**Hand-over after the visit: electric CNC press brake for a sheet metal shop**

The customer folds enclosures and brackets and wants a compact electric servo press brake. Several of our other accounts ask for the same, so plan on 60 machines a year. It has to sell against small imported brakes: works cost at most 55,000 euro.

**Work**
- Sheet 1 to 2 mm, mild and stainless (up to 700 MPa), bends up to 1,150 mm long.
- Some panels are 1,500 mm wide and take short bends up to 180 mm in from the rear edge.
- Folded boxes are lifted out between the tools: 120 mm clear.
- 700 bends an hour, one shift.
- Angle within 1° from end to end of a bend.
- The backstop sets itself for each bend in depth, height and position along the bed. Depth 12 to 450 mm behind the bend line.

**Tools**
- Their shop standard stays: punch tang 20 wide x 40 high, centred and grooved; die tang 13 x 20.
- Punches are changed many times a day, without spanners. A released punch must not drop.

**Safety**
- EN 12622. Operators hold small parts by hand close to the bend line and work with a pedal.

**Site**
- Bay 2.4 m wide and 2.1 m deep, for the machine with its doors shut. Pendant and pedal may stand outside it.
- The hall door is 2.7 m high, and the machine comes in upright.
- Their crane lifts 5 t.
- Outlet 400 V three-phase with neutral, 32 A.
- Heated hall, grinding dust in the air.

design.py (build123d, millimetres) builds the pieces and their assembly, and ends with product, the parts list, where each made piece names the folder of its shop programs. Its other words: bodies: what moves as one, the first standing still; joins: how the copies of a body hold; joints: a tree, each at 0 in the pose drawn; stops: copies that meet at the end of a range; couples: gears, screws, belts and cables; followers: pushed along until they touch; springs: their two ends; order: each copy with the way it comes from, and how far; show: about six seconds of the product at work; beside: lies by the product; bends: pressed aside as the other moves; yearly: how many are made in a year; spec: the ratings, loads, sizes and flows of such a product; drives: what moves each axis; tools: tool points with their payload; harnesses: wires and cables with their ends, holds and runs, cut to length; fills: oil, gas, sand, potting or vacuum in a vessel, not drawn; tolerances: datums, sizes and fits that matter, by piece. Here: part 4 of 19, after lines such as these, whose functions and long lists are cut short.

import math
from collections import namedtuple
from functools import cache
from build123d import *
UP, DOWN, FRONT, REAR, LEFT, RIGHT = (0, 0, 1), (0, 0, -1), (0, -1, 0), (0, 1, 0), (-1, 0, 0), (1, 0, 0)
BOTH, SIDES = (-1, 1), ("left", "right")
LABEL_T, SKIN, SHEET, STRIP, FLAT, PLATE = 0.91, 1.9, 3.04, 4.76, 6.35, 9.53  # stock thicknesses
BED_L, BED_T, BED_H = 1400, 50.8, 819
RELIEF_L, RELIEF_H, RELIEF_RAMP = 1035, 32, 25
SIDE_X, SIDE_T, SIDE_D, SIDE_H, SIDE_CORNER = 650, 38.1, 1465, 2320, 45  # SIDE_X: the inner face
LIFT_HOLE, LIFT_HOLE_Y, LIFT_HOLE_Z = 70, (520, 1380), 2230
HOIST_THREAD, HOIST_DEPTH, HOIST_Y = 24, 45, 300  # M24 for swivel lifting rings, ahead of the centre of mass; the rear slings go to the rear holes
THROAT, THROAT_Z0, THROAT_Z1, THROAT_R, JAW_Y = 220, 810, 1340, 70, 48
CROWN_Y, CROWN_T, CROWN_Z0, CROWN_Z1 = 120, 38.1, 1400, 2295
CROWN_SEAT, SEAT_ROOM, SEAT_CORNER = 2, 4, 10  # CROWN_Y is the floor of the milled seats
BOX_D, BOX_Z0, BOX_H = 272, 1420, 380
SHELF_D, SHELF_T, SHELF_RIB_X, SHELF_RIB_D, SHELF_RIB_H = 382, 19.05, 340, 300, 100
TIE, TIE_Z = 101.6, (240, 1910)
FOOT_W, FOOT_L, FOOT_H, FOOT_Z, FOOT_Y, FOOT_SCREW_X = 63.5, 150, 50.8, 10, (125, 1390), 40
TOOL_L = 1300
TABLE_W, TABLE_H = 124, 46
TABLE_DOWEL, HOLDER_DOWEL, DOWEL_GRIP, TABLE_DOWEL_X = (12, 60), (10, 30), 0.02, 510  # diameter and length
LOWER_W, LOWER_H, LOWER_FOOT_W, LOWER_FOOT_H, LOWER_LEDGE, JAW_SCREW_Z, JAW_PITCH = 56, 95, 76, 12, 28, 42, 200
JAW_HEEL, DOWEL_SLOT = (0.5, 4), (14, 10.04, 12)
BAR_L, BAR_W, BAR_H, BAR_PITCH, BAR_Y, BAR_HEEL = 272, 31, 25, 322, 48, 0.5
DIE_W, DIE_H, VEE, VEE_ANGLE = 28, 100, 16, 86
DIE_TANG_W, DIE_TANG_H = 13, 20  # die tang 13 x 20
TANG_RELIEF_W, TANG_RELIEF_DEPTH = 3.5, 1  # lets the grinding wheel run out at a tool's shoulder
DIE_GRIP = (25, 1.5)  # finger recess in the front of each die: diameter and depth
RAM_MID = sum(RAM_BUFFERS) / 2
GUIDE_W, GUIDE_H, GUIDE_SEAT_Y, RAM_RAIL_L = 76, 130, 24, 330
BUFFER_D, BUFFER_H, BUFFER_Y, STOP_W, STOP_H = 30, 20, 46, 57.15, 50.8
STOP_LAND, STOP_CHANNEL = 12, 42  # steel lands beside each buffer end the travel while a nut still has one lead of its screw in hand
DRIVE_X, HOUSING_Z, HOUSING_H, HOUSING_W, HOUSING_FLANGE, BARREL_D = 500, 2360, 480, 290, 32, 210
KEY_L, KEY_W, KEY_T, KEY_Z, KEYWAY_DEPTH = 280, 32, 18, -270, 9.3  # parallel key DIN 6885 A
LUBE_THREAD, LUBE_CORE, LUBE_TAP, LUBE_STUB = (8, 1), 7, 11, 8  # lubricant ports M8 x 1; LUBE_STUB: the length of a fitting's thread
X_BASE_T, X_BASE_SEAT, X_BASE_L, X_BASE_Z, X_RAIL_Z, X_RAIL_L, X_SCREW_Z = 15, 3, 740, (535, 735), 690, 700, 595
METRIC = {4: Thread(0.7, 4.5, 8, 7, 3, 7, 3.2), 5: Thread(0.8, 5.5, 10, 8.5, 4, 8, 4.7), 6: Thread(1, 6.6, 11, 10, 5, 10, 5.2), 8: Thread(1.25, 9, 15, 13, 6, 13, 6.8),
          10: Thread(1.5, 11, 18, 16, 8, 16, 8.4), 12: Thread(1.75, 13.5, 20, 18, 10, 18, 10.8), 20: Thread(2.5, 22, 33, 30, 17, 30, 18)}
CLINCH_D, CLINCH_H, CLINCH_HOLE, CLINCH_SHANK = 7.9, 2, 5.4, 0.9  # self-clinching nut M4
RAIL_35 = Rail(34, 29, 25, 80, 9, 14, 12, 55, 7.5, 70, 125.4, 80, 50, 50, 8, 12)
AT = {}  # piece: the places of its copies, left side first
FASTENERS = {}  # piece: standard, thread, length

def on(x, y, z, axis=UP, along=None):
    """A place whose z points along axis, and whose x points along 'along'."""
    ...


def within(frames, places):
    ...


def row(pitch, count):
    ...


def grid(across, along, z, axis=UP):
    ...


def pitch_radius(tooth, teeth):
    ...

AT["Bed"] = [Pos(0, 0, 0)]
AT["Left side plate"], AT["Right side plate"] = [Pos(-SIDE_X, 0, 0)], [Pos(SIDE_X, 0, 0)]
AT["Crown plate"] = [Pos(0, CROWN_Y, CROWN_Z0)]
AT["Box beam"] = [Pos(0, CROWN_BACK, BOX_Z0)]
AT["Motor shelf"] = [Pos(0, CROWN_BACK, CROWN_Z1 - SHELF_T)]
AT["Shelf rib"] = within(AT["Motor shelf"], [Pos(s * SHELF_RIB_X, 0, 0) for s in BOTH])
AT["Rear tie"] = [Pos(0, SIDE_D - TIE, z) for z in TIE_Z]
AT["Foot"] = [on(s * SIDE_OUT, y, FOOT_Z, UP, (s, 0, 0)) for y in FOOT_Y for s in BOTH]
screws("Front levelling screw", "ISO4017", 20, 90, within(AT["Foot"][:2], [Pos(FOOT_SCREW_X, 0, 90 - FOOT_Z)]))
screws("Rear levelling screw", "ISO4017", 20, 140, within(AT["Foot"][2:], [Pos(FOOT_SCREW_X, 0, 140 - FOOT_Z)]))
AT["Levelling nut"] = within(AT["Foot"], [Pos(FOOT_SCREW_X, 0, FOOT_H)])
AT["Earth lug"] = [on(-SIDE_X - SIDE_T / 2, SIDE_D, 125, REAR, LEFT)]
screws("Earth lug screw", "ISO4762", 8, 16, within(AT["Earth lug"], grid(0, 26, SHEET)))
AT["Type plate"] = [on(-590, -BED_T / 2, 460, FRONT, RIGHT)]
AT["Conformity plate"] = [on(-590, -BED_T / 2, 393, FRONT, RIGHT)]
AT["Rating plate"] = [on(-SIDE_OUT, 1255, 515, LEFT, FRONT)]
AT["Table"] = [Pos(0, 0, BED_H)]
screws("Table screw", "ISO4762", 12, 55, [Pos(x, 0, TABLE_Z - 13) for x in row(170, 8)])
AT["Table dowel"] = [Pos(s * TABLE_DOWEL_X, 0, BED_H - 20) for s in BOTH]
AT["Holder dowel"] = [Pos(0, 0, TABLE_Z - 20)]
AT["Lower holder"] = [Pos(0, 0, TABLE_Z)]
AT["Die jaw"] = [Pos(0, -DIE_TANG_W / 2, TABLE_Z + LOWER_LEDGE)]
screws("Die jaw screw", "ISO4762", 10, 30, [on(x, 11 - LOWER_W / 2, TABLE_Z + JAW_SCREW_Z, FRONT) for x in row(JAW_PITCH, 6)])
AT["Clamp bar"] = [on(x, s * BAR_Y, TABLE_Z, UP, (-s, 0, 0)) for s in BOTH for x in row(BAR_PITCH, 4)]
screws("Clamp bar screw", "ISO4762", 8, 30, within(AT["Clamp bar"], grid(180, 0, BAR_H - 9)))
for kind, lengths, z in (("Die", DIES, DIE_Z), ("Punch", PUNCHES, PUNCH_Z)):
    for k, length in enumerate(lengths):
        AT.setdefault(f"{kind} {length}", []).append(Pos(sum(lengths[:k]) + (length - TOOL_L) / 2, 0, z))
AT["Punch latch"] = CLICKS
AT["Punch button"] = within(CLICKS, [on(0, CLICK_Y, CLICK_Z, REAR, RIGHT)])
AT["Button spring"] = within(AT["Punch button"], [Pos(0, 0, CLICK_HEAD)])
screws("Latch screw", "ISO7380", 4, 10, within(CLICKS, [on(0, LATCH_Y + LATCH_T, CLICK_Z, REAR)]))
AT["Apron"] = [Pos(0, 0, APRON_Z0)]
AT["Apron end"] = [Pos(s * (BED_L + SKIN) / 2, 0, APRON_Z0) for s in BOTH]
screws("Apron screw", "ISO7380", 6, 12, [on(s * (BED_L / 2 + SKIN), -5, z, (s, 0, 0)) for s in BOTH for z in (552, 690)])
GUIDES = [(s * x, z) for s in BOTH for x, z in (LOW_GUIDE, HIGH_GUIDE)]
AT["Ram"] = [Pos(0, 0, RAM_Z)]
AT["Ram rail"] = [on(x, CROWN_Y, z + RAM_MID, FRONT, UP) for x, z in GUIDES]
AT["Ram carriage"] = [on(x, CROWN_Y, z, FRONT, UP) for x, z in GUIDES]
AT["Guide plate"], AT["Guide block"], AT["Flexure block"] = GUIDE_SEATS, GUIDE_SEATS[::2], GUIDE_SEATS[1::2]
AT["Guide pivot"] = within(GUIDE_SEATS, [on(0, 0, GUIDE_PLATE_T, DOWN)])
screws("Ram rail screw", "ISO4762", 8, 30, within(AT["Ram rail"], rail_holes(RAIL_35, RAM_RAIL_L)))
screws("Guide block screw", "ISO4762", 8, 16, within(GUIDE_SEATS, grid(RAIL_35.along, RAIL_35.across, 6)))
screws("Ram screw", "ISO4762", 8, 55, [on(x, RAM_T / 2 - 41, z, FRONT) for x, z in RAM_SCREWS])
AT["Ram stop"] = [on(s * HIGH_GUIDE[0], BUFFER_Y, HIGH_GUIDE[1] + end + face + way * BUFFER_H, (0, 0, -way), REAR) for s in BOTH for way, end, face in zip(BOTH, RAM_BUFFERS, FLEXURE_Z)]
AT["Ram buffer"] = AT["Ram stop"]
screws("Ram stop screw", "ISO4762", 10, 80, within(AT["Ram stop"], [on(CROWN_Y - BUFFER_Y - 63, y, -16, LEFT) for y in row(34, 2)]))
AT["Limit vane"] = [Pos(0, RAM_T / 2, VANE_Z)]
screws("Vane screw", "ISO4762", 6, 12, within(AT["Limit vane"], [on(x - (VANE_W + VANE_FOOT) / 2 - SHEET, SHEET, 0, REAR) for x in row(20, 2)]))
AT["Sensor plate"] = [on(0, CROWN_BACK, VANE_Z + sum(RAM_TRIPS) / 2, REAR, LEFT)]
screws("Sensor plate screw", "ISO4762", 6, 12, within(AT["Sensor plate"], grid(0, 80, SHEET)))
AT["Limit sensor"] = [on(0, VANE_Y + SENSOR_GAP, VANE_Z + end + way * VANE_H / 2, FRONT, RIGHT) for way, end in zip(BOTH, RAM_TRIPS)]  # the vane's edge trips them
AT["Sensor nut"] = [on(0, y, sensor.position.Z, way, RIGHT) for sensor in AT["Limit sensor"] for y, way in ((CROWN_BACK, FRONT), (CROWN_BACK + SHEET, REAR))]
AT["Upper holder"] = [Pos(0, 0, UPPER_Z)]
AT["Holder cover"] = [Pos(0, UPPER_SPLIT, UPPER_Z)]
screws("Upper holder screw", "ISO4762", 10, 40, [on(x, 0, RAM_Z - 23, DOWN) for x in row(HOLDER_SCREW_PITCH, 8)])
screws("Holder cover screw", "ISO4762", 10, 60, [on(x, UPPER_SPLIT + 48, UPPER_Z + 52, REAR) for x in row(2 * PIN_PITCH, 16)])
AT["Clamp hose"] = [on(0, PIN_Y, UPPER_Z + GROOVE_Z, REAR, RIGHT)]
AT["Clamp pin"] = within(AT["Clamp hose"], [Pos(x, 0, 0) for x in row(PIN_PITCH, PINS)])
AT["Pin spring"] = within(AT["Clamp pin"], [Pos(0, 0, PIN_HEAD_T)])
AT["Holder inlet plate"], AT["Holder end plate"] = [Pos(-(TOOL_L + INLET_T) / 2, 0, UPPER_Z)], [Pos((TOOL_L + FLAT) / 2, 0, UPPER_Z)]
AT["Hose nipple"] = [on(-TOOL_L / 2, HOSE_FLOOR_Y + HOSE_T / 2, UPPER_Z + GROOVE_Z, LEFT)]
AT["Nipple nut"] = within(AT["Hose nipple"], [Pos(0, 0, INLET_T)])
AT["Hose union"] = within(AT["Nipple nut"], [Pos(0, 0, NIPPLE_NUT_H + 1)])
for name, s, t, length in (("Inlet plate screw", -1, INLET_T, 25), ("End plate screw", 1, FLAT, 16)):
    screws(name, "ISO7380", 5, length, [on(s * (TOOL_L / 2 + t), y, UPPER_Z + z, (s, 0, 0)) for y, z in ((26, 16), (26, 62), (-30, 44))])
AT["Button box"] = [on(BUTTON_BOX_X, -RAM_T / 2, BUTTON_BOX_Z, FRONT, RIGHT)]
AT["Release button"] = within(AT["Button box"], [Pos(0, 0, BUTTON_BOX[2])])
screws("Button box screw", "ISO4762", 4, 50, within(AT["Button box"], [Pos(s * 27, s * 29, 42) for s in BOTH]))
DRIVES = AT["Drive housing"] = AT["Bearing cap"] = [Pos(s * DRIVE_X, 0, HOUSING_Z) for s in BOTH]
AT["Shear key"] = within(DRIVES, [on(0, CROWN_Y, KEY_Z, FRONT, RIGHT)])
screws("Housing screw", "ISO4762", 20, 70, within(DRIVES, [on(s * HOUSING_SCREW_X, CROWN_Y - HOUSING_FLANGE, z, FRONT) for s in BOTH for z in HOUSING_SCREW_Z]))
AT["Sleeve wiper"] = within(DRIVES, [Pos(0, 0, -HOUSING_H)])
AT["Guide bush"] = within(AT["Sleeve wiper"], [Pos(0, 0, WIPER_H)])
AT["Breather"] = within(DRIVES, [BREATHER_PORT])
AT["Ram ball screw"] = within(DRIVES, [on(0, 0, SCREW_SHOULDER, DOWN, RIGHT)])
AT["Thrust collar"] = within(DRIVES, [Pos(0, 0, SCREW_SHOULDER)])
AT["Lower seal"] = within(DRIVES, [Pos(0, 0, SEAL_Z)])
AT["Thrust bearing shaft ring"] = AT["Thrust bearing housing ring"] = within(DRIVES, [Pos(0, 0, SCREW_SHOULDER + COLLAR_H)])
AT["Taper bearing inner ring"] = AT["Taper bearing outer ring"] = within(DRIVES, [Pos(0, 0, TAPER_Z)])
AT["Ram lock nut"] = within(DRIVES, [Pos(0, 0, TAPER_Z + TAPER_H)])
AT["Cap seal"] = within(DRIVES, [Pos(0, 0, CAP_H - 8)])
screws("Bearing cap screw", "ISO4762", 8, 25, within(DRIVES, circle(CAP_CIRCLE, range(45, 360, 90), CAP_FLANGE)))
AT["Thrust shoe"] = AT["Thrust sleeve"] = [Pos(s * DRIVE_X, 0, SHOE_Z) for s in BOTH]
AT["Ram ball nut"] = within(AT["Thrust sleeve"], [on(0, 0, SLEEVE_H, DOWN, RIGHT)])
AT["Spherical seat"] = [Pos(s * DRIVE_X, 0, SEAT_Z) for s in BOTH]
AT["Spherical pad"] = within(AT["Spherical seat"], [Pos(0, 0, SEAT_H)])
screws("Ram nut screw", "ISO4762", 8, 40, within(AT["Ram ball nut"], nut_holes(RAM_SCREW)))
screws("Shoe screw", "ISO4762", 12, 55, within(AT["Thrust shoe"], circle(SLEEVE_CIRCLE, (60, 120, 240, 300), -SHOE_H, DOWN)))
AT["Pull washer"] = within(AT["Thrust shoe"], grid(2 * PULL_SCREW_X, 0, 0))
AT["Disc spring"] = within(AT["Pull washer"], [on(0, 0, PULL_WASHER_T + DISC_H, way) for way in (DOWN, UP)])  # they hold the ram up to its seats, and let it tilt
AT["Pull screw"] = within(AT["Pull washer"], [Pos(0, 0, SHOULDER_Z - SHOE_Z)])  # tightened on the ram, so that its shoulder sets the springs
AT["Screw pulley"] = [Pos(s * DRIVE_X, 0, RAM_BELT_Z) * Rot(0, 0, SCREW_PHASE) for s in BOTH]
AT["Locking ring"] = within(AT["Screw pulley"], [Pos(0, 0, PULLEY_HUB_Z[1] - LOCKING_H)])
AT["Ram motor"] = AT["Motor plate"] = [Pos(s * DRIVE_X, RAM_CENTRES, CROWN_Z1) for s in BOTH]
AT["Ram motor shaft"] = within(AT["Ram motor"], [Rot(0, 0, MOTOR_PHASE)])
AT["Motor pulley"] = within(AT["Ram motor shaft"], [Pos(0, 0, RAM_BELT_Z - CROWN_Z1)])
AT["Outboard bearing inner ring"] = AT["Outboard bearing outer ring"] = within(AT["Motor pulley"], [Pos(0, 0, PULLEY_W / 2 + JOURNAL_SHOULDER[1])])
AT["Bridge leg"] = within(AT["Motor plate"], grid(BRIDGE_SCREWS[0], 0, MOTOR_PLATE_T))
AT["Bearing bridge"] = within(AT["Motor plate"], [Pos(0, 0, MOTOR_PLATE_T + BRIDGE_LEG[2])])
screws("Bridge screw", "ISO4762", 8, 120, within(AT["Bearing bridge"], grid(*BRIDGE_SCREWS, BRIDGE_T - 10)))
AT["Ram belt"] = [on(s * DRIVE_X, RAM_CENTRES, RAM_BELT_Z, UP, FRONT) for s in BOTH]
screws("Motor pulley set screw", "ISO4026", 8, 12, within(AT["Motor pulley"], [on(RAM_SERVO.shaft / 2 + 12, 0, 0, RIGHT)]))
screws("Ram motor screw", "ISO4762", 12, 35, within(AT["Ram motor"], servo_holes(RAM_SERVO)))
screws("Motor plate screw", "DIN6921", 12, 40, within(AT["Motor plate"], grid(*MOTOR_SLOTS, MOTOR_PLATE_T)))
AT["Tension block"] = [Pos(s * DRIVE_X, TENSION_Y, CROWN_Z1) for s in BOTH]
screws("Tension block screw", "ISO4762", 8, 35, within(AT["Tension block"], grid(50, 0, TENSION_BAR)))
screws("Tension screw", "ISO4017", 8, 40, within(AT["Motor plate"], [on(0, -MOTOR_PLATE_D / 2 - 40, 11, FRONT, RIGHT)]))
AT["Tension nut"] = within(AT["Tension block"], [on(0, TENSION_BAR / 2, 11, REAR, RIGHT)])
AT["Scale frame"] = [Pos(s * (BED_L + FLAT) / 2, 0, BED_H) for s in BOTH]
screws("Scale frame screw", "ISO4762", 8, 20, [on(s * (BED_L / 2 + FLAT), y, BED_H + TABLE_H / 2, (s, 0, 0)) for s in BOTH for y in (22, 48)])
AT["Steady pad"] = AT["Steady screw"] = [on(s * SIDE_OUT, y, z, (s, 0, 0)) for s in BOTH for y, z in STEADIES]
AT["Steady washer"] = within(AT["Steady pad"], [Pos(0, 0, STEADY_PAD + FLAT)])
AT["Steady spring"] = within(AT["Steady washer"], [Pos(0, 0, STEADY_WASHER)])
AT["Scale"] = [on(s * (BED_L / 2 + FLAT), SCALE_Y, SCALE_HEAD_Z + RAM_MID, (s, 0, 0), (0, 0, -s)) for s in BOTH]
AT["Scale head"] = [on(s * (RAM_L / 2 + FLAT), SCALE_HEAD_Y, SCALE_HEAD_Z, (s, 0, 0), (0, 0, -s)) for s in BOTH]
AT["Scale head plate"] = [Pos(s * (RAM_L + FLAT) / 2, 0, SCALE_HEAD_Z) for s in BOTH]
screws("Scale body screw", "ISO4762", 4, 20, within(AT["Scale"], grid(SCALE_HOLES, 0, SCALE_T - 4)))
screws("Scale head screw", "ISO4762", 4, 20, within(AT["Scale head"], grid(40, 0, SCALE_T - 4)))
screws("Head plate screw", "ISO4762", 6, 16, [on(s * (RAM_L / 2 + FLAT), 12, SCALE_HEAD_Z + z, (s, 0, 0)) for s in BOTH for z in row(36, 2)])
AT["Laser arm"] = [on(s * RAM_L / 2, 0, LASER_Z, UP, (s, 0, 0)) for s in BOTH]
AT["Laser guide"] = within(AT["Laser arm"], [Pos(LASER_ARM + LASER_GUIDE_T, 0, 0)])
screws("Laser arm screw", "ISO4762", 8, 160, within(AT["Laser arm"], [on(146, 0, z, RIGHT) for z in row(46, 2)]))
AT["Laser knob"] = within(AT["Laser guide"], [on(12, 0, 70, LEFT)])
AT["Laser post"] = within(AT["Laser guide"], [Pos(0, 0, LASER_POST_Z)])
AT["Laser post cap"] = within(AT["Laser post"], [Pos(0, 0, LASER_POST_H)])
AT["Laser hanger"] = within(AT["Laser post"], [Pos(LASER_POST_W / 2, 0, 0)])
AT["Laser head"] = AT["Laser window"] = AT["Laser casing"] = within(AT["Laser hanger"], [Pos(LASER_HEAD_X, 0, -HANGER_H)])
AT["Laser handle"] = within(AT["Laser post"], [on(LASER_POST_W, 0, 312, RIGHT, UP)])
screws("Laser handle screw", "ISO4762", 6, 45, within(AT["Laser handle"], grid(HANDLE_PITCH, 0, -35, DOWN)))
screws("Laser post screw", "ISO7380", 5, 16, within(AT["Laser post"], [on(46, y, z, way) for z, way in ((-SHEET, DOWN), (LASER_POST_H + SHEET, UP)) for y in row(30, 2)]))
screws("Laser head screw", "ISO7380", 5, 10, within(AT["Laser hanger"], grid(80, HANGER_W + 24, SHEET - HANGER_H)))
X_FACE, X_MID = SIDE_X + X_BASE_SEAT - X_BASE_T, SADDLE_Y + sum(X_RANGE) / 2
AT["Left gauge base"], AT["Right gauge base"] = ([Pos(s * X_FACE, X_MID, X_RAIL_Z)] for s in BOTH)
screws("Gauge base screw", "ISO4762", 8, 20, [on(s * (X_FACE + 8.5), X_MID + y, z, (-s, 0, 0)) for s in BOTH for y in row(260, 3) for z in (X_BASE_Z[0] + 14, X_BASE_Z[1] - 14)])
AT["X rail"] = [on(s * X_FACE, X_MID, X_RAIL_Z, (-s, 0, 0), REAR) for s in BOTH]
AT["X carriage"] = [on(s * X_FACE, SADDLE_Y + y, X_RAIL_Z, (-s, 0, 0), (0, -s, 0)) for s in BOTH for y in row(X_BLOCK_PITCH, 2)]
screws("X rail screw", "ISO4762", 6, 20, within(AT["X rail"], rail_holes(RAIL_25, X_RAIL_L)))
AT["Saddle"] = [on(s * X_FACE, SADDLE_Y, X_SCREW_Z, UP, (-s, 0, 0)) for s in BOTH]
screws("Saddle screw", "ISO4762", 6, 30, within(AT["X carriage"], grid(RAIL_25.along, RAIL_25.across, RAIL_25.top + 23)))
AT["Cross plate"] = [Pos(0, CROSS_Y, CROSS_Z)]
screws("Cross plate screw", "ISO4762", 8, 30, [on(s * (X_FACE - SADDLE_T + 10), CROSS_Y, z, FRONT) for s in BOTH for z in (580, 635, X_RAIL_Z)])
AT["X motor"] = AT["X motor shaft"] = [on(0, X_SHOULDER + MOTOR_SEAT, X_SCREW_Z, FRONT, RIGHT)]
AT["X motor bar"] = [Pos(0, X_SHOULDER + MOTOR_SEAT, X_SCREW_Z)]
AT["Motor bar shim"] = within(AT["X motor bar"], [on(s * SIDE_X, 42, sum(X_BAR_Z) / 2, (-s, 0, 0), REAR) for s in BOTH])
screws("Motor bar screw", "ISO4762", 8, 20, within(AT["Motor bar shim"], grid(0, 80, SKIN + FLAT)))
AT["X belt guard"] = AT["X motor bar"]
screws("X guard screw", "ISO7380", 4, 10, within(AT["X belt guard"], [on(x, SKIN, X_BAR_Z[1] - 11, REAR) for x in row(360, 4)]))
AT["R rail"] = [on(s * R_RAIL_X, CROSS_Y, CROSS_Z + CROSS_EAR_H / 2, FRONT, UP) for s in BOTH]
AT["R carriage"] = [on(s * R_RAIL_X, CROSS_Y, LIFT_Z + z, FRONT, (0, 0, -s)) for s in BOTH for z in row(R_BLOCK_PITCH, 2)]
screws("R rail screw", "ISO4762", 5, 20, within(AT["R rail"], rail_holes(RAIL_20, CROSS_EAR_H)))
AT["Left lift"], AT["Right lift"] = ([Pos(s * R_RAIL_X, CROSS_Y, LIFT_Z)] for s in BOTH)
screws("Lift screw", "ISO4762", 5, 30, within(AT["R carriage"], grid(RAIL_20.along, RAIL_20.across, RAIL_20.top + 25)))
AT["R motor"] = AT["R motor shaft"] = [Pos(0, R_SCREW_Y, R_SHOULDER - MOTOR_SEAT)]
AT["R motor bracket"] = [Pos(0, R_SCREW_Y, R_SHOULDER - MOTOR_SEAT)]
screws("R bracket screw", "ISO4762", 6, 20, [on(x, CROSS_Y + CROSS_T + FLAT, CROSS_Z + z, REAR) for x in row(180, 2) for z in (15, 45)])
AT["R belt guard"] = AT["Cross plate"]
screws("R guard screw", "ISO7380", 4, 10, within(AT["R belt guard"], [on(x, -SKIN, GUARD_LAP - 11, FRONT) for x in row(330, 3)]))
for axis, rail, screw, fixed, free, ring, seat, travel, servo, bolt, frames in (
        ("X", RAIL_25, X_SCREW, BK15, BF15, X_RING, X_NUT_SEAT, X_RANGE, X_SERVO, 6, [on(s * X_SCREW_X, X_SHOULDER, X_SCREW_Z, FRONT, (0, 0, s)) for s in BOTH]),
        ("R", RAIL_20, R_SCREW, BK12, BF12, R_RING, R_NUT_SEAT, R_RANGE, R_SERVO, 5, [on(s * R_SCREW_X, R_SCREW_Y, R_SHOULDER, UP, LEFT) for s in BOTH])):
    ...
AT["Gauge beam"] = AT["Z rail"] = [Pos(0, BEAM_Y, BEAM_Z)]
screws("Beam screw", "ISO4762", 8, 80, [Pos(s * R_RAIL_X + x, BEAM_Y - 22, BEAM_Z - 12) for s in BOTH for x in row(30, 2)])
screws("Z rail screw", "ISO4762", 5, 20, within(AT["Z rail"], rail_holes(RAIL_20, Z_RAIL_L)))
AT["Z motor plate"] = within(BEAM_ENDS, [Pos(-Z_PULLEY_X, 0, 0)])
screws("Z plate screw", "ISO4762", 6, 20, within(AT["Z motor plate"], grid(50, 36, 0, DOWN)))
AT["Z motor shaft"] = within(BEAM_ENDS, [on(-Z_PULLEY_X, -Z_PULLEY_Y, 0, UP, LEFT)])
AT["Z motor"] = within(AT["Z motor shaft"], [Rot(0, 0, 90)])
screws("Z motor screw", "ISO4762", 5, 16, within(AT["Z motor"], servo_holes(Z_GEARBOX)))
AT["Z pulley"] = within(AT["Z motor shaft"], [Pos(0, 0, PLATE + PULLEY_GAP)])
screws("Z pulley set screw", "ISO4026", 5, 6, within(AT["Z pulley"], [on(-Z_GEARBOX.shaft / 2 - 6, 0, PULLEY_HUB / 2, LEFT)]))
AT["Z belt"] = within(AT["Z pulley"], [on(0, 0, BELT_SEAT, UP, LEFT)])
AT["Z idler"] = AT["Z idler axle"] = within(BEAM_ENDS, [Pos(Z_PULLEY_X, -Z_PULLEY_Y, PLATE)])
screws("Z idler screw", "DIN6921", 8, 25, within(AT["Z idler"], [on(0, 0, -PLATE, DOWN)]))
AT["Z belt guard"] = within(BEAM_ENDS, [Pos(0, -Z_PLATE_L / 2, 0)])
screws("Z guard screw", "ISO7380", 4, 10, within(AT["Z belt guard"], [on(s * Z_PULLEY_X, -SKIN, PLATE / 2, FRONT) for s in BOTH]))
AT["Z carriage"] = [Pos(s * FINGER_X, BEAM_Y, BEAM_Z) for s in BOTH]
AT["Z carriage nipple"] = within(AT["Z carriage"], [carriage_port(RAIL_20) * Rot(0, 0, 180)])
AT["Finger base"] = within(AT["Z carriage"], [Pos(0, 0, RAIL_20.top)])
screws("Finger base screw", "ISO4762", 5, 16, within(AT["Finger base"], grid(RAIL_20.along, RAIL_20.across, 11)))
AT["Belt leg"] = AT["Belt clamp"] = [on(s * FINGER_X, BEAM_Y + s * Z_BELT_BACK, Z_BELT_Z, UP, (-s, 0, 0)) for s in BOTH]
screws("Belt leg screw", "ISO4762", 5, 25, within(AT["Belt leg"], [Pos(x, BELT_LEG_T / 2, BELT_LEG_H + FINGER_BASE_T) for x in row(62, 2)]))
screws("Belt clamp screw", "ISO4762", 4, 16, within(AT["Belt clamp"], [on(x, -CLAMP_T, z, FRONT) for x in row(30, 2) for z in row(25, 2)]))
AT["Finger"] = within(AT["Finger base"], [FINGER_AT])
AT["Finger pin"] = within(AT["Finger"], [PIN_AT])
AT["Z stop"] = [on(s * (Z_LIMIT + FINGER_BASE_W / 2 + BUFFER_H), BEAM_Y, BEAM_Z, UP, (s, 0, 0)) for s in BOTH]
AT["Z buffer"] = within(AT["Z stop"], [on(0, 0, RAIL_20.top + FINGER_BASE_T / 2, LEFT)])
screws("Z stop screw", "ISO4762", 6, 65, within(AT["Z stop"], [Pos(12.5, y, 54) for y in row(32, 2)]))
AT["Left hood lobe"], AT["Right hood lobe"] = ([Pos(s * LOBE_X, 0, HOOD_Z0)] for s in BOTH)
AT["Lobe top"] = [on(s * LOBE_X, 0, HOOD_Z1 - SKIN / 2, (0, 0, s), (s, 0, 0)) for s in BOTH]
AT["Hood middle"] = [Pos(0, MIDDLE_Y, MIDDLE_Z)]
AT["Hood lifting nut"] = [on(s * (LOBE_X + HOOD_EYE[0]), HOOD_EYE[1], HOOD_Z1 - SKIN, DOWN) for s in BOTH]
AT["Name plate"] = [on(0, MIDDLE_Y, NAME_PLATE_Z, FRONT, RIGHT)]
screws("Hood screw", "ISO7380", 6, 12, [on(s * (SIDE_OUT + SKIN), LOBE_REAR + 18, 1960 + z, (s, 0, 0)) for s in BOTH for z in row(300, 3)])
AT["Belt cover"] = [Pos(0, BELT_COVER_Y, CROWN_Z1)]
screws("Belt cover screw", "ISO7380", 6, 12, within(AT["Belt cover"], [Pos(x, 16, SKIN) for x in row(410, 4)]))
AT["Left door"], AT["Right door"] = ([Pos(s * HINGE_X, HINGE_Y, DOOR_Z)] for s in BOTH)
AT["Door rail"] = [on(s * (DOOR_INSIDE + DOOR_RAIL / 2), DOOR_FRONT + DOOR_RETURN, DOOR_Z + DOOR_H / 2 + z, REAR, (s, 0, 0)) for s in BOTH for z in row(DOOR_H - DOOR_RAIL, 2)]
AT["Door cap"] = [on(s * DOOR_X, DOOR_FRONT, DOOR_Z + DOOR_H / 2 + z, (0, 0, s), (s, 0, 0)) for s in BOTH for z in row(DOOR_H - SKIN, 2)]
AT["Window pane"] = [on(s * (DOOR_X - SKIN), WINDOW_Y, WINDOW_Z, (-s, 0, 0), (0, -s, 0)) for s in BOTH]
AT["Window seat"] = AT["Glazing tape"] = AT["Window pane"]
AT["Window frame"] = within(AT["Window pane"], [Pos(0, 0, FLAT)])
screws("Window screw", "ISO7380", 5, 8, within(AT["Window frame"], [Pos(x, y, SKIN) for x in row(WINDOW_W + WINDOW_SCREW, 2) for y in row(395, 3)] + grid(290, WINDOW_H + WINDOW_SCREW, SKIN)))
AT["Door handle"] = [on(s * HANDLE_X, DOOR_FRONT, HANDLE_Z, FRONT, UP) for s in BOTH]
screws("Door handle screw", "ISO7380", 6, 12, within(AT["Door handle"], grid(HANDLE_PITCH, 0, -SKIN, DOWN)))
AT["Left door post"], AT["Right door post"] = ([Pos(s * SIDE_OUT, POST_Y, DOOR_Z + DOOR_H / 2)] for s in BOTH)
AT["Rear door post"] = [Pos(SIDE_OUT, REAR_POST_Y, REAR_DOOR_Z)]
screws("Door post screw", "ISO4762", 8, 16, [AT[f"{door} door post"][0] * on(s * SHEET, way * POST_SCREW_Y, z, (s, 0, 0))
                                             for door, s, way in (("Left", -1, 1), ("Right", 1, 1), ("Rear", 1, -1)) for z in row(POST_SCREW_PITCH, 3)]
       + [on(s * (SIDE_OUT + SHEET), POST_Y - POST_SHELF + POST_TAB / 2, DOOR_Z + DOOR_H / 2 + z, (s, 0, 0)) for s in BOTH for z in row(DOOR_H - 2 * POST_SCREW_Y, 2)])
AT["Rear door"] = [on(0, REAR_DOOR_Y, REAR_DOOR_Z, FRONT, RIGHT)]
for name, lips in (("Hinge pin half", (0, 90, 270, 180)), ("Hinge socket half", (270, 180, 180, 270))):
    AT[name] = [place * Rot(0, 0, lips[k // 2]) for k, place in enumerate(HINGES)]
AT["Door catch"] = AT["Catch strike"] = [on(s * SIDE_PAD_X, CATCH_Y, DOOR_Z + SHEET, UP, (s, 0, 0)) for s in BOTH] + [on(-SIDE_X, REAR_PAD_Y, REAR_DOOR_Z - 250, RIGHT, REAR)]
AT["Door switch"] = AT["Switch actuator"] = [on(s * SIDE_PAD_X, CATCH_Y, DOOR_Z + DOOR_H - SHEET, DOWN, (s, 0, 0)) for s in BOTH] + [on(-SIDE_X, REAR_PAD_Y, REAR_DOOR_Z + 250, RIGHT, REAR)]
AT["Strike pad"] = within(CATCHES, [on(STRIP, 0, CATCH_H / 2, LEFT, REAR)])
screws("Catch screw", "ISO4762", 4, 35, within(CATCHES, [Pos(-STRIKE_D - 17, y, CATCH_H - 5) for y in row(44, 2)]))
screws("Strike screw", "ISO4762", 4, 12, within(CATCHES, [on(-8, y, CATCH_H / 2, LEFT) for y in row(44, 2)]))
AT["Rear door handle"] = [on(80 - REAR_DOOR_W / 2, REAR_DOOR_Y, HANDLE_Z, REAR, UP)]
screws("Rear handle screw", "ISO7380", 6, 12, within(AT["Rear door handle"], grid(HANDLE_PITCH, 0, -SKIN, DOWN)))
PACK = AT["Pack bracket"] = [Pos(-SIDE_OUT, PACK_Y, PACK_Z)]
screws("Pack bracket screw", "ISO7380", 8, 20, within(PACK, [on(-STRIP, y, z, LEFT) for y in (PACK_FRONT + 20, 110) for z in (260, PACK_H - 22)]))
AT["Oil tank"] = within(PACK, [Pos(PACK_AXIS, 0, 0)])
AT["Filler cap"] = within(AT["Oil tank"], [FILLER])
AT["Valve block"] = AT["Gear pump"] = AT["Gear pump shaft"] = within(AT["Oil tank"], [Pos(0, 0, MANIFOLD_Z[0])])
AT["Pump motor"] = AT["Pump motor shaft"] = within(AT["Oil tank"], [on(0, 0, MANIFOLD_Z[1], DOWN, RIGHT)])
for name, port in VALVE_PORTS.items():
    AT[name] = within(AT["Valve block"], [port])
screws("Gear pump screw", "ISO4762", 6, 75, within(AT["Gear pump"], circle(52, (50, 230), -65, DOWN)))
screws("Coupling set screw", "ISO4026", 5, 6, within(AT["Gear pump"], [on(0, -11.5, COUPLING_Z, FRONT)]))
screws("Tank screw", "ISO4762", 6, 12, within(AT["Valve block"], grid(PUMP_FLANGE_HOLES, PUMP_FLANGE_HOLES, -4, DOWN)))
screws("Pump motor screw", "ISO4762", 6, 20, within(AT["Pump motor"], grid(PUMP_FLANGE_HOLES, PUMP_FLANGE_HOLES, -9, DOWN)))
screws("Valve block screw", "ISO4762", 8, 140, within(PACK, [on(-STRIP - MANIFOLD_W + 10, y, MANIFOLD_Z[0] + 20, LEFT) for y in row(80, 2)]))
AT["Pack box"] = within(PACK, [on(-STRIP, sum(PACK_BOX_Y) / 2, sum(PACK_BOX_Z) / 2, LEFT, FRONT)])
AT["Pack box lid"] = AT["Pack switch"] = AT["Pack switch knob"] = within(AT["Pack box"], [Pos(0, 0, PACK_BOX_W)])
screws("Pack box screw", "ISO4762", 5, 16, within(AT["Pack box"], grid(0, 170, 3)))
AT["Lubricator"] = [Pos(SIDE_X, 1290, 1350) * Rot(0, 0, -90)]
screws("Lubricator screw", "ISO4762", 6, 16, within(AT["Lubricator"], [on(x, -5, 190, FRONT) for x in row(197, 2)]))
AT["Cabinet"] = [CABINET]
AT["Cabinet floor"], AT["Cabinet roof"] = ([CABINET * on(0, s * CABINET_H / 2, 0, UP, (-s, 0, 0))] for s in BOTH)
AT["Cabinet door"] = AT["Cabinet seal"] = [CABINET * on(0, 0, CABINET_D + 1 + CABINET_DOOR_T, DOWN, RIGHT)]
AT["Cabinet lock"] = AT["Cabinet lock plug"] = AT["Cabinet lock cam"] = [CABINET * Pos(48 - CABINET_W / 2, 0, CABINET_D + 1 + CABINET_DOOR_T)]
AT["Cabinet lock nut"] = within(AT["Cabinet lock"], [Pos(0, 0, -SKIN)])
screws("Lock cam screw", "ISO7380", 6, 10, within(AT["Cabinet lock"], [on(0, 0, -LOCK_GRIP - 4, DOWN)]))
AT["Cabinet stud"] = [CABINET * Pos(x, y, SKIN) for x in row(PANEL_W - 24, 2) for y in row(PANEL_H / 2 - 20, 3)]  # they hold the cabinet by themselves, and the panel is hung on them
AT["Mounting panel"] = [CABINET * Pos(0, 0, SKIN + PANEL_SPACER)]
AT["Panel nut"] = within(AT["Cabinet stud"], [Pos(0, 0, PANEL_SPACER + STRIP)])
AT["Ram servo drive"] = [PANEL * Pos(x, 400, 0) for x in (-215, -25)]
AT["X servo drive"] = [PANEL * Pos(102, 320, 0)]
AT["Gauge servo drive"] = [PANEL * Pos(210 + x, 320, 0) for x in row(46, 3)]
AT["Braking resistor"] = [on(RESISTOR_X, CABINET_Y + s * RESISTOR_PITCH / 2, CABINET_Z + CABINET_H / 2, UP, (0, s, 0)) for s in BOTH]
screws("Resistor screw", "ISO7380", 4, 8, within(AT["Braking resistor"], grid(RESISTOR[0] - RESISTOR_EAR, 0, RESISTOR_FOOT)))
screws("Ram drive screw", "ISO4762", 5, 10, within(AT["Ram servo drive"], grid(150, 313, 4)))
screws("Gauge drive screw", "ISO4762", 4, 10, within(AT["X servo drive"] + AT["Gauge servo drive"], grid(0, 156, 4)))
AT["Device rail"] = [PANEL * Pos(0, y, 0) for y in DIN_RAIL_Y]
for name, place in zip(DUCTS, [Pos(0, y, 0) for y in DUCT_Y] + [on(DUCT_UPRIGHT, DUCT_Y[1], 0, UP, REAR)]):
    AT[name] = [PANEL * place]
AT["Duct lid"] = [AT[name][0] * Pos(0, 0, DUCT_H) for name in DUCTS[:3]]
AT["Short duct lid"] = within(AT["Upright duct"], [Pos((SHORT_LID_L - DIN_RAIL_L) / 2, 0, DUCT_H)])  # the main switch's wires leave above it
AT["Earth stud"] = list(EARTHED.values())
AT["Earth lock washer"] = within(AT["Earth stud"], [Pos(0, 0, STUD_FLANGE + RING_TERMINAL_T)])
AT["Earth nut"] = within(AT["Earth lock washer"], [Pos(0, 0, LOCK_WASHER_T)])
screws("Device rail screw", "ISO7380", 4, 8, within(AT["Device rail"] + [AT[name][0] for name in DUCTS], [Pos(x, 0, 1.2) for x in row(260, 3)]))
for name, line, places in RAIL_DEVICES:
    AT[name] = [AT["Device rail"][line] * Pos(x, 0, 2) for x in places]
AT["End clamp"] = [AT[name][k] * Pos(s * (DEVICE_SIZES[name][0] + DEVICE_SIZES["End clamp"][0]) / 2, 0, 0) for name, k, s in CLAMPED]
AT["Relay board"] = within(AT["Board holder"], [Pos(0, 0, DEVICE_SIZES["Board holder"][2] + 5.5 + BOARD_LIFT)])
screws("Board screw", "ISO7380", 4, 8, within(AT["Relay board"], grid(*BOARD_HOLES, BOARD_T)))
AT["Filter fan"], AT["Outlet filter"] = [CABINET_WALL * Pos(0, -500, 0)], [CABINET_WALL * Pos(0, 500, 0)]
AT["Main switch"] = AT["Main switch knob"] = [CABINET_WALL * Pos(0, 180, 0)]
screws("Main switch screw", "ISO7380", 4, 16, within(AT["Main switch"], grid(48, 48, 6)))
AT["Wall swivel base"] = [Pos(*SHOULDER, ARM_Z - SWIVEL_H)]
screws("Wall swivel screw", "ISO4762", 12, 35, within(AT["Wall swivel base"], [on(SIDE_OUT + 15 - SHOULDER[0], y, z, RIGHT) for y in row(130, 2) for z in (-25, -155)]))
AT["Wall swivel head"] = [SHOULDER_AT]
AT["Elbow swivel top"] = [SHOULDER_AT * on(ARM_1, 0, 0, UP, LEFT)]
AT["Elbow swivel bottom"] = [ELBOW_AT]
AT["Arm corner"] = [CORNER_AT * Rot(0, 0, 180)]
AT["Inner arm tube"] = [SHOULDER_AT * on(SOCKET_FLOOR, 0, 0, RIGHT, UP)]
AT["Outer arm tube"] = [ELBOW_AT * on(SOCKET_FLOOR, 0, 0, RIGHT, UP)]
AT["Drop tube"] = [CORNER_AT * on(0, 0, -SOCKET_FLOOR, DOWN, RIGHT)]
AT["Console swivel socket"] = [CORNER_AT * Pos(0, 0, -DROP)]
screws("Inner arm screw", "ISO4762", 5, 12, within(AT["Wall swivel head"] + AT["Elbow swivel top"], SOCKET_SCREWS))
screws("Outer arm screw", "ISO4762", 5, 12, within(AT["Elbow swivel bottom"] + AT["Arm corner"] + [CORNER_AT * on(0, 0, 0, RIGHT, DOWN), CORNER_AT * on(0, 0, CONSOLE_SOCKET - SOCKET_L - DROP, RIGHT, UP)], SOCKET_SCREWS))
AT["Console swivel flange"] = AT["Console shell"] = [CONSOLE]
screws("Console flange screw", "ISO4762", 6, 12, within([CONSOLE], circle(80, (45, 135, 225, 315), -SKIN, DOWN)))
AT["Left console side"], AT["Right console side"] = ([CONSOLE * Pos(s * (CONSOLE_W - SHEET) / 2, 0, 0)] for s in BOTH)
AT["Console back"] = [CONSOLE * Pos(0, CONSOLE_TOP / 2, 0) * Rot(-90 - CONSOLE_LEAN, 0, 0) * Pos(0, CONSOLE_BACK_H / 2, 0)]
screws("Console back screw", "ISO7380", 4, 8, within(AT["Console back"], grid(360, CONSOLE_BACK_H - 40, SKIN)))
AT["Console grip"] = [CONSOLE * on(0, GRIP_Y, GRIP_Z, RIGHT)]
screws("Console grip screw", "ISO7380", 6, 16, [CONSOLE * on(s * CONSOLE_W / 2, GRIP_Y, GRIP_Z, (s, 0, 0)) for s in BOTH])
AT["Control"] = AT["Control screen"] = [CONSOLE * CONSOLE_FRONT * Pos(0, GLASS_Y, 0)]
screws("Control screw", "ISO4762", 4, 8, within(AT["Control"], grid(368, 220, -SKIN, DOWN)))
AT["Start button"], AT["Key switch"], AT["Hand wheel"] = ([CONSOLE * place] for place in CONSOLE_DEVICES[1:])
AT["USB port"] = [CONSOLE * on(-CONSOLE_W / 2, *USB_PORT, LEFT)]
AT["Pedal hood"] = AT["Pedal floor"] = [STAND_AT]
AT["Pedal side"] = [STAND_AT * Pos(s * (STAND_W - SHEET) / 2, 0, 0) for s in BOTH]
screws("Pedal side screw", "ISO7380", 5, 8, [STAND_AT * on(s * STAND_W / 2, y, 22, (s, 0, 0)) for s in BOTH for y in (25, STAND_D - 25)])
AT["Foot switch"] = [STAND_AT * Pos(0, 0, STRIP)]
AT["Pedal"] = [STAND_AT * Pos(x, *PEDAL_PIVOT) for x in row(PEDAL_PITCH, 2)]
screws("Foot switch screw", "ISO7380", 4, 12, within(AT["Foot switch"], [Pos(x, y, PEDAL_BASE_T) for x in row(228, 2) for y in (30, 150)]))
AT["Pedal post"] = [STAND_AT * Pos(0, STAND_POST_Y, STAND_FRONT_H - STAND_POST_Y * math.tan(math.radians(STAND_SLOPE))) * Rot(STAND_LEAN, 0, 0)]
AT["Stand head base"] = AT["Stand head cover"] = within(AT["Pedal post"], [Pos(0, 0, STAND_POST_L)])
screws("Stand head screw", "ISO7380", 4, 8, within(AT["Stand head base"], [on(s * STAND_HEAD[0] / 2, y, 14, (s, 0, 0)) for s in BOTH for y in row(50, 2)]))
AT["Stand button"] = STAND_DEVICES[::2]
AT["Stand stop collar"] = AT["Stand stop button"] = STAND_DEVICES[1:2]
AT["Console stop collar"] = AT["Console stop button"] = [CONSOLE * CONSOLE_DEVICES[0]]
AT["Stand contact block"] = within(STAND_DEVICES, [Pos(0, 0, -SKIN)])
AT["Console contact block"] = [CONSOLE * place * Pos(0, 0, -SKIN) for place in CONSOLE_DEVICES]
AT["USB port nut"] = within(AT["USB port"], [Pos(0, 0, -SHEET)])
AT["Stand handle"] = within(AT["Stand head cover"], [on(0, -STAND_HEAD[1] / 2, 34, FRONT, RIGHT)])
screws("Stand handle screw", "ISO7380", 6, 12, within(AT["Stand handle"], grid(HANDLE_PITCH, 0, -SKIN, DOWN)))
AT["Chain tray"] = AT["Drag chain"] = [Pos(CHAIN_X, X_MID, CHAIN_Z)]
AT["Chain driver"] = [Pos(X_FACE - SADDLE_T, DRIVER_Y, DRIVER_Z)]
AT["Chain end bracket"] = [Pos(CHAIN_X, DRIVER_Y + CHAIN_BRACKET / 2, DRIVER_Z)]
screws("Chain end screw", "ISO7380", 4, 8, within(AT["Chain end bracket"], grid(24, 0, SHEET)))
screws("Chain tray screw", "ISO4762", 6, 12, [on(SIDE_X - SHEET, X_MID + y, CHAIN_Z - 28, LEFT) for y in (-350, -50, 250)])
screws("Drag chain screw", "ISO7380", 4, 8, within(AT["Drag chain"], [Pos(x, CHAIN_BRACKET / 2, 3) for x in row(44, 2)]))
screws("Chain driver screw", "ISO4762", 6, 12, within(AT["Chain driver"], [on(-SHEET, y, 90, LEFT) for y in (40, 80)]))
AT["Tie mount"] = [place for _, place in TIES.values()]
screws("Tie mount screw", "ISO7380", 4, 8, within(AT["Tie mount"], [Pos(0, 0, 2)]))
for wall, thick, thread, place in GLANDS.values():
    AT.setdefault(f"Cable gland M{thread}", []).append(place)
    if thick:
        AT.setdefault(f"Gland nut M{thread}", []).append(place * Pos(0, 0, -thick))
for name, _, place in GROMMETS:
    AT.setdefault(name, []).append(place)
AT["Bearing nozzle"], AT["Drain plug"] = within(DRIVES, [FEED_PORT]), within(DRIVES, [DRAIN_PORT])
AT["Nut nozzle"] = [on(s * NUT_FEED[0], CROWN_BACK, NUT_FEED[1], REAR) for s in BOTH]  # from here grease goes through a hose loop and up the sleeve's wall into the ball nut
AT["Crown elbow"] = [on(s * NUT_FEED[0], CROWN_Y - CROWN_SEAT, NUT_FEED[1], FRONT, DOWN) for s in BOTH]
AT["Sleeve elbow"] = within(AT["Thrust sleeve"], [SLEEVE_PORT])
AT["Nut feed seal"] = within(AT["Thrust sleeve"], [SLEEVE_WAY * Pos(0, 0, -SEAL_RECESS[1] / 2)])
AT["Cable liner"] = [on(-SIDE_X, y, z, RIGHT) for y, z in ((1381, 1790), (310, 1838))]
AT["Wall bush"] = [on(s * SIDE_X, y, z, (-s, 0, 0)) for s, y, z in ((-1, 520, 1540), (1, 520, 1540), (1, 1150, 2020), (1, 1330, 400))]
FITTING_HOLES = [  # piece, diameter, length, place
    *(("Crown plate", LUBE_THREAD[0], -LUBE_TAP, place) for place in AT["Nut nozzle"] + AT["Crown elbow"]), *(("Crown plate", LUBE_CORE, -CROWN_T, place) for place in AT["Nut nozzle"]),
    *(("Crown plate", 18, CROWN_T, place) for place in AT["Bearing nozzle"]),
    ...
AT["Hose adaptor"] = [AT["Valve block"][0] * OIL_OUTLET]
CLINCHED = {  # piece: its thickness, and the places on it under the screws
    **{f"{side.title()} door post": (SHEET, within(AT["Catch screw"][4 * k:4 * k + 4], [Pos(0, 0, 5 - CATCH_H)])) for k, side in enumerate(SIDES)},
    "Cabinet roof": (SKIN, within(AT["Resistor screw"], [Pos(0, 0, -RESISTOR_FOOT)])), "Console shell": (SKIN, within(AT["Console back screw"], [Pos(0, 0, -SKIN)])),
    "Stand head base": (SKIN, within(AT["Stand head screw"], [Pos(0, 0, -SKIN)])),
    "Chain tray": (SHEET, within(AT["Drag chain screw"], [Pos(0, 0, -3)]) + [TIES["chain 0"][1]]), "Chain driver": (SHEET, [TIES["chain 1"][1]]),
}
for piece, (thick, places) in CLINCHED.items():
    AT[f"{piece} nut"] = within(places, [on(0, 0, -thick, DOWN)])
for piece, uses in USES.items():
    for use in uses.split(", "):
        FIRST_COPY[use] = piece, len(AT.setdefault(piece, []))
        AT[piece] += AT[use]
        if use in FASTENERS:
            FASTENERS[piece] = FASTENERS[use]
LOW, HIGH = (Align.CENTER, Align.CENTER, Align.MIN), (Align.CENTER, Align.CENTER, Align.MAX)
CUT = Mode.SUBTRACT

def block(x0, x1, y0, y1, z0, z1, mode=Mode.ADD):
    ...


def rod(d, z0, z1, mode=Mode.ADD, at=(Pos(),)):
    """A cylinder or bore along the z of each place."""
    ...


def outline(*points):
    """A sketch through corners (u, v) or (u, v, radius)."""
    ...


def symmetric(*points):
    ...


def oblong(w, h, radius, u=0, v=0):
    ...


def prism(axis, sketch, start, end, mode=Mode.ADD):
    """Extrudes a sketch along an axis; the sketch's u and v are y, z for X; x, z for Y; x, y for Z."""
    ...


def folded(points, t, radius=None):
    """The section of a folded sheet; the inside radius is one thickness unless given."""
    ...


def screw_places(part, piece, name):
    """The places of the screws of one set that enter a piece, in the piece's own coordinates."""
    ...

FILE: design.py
def tapped(body, piece, *names, through=0):
    """Tapped holes for sets of screws: the thread runs two pitches past the tip and the core hole two more, or the thread runs on by 'through'."""
    for name in names:
        _, d, length = FASTENERS[name]
        pitch, places = METRIC[d].pitch, screw_places(body.part, piece, name)
        if places:
            rod(d, -length - (through or 2 * pitch), 0, CUT, places)
            if not through:
                rod(round(d - pitch, 1), -length - 4 * pitch, 0, CUT, places)


def drilled(body, piece, *names, sunk=0):
    """Clearance holes for sets of screws; sunk: how far a counterbore runs back from under the head."""
    for name in names:
        _, d, length = FASTENERS[name]
        places = screw_places(body.part, piece, name)
        rod(METRIC[d].clear, -length, 0, CUT, places)
        if sunk:
            rod(METRIC[d].sink, 0, sunk, CUT, places)


def fitting_holes(piece):
    for name, d, length, place in FITTING_HOLES:
        if name == piece:
            rod(d, *sorted((0, length)), CUT, [AT[piece][0].inverse() * place])


def lube_port(place, reach):
    rod(LUBE_THREAD[0], -LUBE_TAP, 0, CUT, [place])
    rod(LUBE_CORE, -reach, 0, CUT, [place])


def clinch_holes(piece):
    rod(CLINCH_HOLE, -CLINCHED[piece][0] - 1, 1, CUT, within([AT[piece][0].inverse()], AT[f"{piece} nut"]))


def mirrored(part):
    with BuildPart() as other:
        add(part)
        mirror(about=Plane.YZ, mode=Mode.REPLACE)
    return other.part


def toothed(tooth, teeth):
    """The section of a timing pulley with round-bottomed grooves, the first on +x."""
    tip = pitch_radius(tooth, teeth) - tooth.land
    with BuildSketch() as sketch:
        Circle(tip)
        with PolarLocations(tip - tooth.depth + tooth.groove, teeth):
            SlotOverall(2 * tooth.groove, tooth.groove, mode=CUT)
    return sketch.sketch


# ================================================================ frame
def make_bed():
    with BuildPart() as bed:
        prism("Y", symmetric((RELIEF_L / 2 - RELIEF_RAMP, RELIEF_H), (RELIEF_L / 2, 0), (BED_L / 2, 0), (BED_L / 2, BED_H)), -BED_T / 2, BED_T / 2)
        rod(TABLE_DOWEL[0] - DOWEL_GRIP, -3, TABLE_DOWEL[1], CUT, AT["Table dowel"])
        tapped(bed, "Bed", "Table screw", "Apron screw")
    return bed.part


X_BASE_POCKET = (*(X_MID + y for y in row(X_BASE_L + 2 * (SEAT_CORNER + SEAT_ROOM), 2)), X_BASE_Z[0], X_BASE_Z[1] + SEAT_ROOM)  # a gauge base stands on its lower edge
HOIST_HOLES = {side: [Pos(side * SIDE_T / 2, HOIST_Y, SIDE_H)] for side in BOTH}


def side_plate(side, name):
    y0, y1, z0, z1 = X_BASE_POCKET
    with BuildPart() as plate:
        prism("X", outline((BED_T / 2, 0), (SIDE_D, 0), (SIDE_D, SIDE_H, SIDE_CORNER), (CROWN_Y, SIDE_H), (JAW_Y, SIDE_H - CROWN_Y + JAW_Y), (JAW_Y, THROAT_Z1),
                           (THROAT, THROAT_Z1, THROAT_R), (THROAT, THROAT_Z0, THROAT_R), (BED_T / 2, THROAT_Z0)), 0, side * SIDE_T)
        rod(LIFT_HOLE, -SIDE_T, SIDE_T, CUT, [on(0, y, LIFT_HOLE_Z, RIGHT) for y in LIFT_HOLE_Y])
        rod(HOIST_THREAD, -HOIST_DEPTH, 0, CUT, HOIST_HOLES[side])
        rod(HOIST_THREAD - 3, -HOIST_DEPTH - 9, 0, CUT, HOIST_HOLES[side])
        prism("X", oblong(y1 - y0, z1 - z0, SEAT_CORNER, (y0 + y1) / 2, (z0 + z1) / 2), 0, side * X_BASE_SEAT, CUT)
        tapped(plate, name, "Hood screw", "Door post screw", "Gauge base screw", "Motor bar screw", "Catch screw", "Earth lug screw", "Pack bracket screw",
               "Valve block screw", "Pack box screw", "Lubricator screw", "Wall swivel screw", "Chain tray screw", "Tie mount screw")
        fitting_holes(name)
    return plate.part


def make_left_side_plate():
    return side_plate(-1, "Left side plate")


def make_right_side_plate():
    return side_plate(1, "Right side plate")


def crown_seats():
    """From and to in x and z of the seats of housings, rails and stops. The left rails lie against a shoulder."""
    run_out, seats = SEAT_CORNER + SEAT_ROOM, []
    for s in BOTH:
        seats.append([s * DRIVE_X + x for x in row(HOUSING_W + 2 * SEAT_ROOM, 2)] + [HOUSING_Z - HOUSING_H - run_out, CROWN_Z1 + run_out])
    for x, z in GUIDES:
        seats.append([x - RAIL_35.w / 2 - SEAT_ROOM * (x > 0), x + RAIL_35.w / 2 + SEAT_ROOM] + [z + RAM_MID + end for end in row(RAM_RAIL_L + 2 * run_out, 2)])
    for x, _, z in (place.position for place in within(AT["Ram stop"], [Pos(0, 0, STOP_LAND - STOP_H / 2)])):
        seats.append([x + end for end in row(STOP_W + 2 * SEAT_ROOM, 2)] + [z + end for end in row(STOP_H + 2 * SEAT_ROOM, 2)])
    return [(x0, x1, z0 - CROWN_Z0, z1 - CROWN_Z0) for x0, x1, z0, z1 in seats]


def make_crown_plate():
    with BuildPart() as plate:
        block(-SIDE_X, SIDE_X, -CROWN_SEAT, CROWN_T - CROWN_SEAT, 0, CROWN_Z1 - CROWN_Z0)
        for x0, x1, z0, z1 in crown_seats():
            prism("Y", oblong(x1 - x0, z1 - z0, SEAT_CORNER, (x0 + x1) / 2, (z0 + z1) / 2), -CROWN_SEAT, 0, CUT)
        with BuildSketch(Plane.XZ):  # seats of the shear keys
            with Locations(*[(s * DRIVE_X, HOUSING_Z + KEY_Z - CROWN_Z0) for s in BOTH]):
                SlotOverall(KEY_L, KEY_W)
        extrude(amount=-KEY_T / 2, mode=CUT)
        fitting_holes("Crown plate")
        tapped(plate, "Crown plate", "Ram rail screw", "Ram stop screw", "Sensor plate screw", "Tie mount screw")
        tapped(plate, "Crown plate", "Housing screw", through=20)
    return plate.part


def make_box_beam():
    with BuildPart() as beam:
        prism("X", folded([(0, 0), (BOX_D, 0), (BOX_D, BOX_H), (0, BOX_H)], PLATE, 16), -SIDE_X, SIDE_X)
        rod(12, 0, PLATE, CUT, [Pos(0, BOX_D / 2, 0)])  # vent for welding and stress relief
        tapped(beam, "Box beam", "Tie mount screw", through=5)
    return beam.part


def make_motor_shelf():
    with BuildPart() as shelf:
        block(-SIDE_X, SIDE_X, 0, SHELF_D, 0, SHELF_T)
        for s in BOTH:  # the motors and their plugs pass through
            prism("Z", oblong(190, 240, 10, s * DRIVE_X, 192), 0, SHELF_T, CUT)
        tapped(shelf, "Motor shelf", "Motor plate screw", "Tension block screw", "Belt cover screw", through=15)
        tapped(shelf, "Motor shelf", "Tie mount screw")
    return shelf.part


def make_shelf_rib():
    with BuildPart() as rib:  # its corner is cut away for the shelf's weld
        prism("X", outline((15, 0), (0, -15), (0, -SHELF_RIB_H), (20, -SHELF_RIB_H), (SHELF_RIB_D, -20), (SHELF_RIB_D, 0)), -SHELF_T / 2, SHELF_T / 2)
    return rib.part


def make_rear_tie():
    with BuildPart() as tie:
        prism("X", oblong(TIE, TIE, 2 * FLAT), -SIDE_X, SIDE_X)
        prism("X", oblong(TIE - 2 * FLAT, TIE - 2 * FLAT, FLAT), -SIDE_X, SIDE_X, CUT)
        tapped(tie, "Rear tie", "Tie mount screw", through=2)  # they also vent it
    return tie.part


def make_foot():
    with BuildPart() as foot:
        block(0, FOOT_W, -FOOT_L / 2, FOOT_L / 2, 0, FOOT_H)
        rod(20, 0, FOOT_H, CUT, [Pos(FOOT_SCREW_X, 0, 0)])  # M20
        rod(18, 0, FOOT_H, CUT, [Pos(FOOT_SCREW_X, y, 0) for y in row(96, 2)])  # for floor anchors
    return foot.part


def make_earth_lug():
    with BuildPart() as lug:
        prism("Z", oblong(120, 52, 5, 44), 0, SHEET)
        rod(11, 0, SHEET, CUT, [Pos(85, 0, 0)])
        drilled(lug, "Earth lug", "Earth lug screw")
    return lug.part


def blank_plate(w, h):
    with BuildPart() as plate:
        prism("Z", oblong(w, h, 3), 0, LABEL_T)
    return plate.part


def make_type_plate():
    return blank_plate(186, 68)


def make_conformity_plate():
    return blank_plate(104, 64)


def make_rating_plate():
    return blank_plate(180, 120)


# ================================================================ table, holders and tools
def make_table():
    with BuildPart() as table:
        Box(BED_L, TABLE_W, TABLE_H, align=LOW)
        rod(HOLDER_DOWEL[0] - DOWEL_GRIP, TABLE_H - 20, TABLE_H, CUT)
        rod(TABLE_DOWEL[0], 0, TABLE_H, CUT, grid(2 * TABLE_DOWEL_X, 0, 0))
        drilled(table, "Table", "Table screw", sunk=13)
        tapped(table, "Table", "Clamp bar screw", "Scale frame screw")
    return table.part


def make_lower_holder():
    foot, half, tang, floor = LOWER_FOOT_W / 2, LOWER_W / 2, DIE_TANG_W / 2, LOWER_H - DIE_TANG_H - 2
    with BuildPart() as holder:
        prism("X", outline((-foot, 0), (foot, 0), (foot, LOWER_FOOT_H), (half, LOWER_FOOT_H), (half, LOWER_H), (tang, LOWER_H), (tang, floor, 1), (JAW_HEEL[0] - tang, floor),
                           (JAW_HEEL[0] - tang, LOWER_LEDGE), (-half, LOWER_LEDGE), (-half, LOWER_FOOT_H), (-foot, LOWER_FOOT_H)), -TOOL_L / 2, TOOL_L / 2)
        with BuildSketch():  # on its dowel it can be aligned under the punch
            SlotOverall(*DOWEL_SLOT[:2], rotation=90)
        extrude(amount=DOWEL_SLOT[2], mode=CUT)
        tapped(holder, "Lower holder", "Die jaw screw")
    return holder.part


def make_die_jaw():
    """Rocks on its heel, so that the screws squeeze the die tangs."""
    t, h = (LOWER_W - DIE_TANG_W) / 2, LOWER_H - LOWER_LEDGE
    with BuildPart() as jaw:
        prism("X", outline((-t, 0), (JAW_HEEL[0], 0), JAW_HEEL, (0, JAW_HEEL[1]), (0, h), (-t, h)), -TOOL_L / 2, TOOL_L / 2)
        drilled(jaw, "Die jaw", "Die jaw screw", sunk=11)
    return jaw.part


def make_clamp_bar():
    nose, step = BAR_Y - LOWER_W / 2 - 1, BAR_Y - LOWER_FOOT_W / 2
    with BuildPart() as bar:
        prism("X", outline((nose - BAR_W, 0), (step, 0), (step, LOWER_FOOT_H), (nose, LOWER_FOOT_H), (nose, BAR_H), (nose - BAR_W, BAR_H)), -BAR_L / 2, BAR_L / 2)
        block(-BAR_L / 2, BAR_L / 2, nose - BAR_W + 4, step, 0, BAR_HEEL, CUT)  # it stands on a heel, and presses the holder's foot down
        drilled(bar, "Clamp bar", "Clamp bar screw", sunk=9)
    return bar.part


def tang_relief(tang, shoulder, way):
    return [(tang - TANG_RELIEF_DEPTH, shoulder, 0.4), (tang - TANG_RELIEF_DEPTH, shoulder + way * TANG_RELIEF_W, 0.4), (tang, shoulder + way * TANG_RELIEF_W)]


def die_profile():
    """The right half, from the tang up to the root of the V."""
    tang, depth = DIE_TANG_W / 2, VEE / 2 / math.tan(math.radians(VEE_ANGLE / 2))
    return [(tang - 1, -DIE_TANG_H), (tang, 1 - DIE_TANG_H), *tang_relief(tang, 0, -1)[::-1], (DIE_W / 2, 0), (DIE_W / 2, DIE_H), (VEE / 2, DIE_H, 1.5), (0, DIE_H - depth, 2)]


def make_die(length):
    with BuildPart() as die:
        prism("X", symmetric(*die_profile()), -length / 2, length / 2)
        rod(DIE_GRIP[0], -DIE_GRIP[1], 0, CUT, [on(0, -DIE_W / 2, DIE_H / 2, FRONT)])
    return die.part
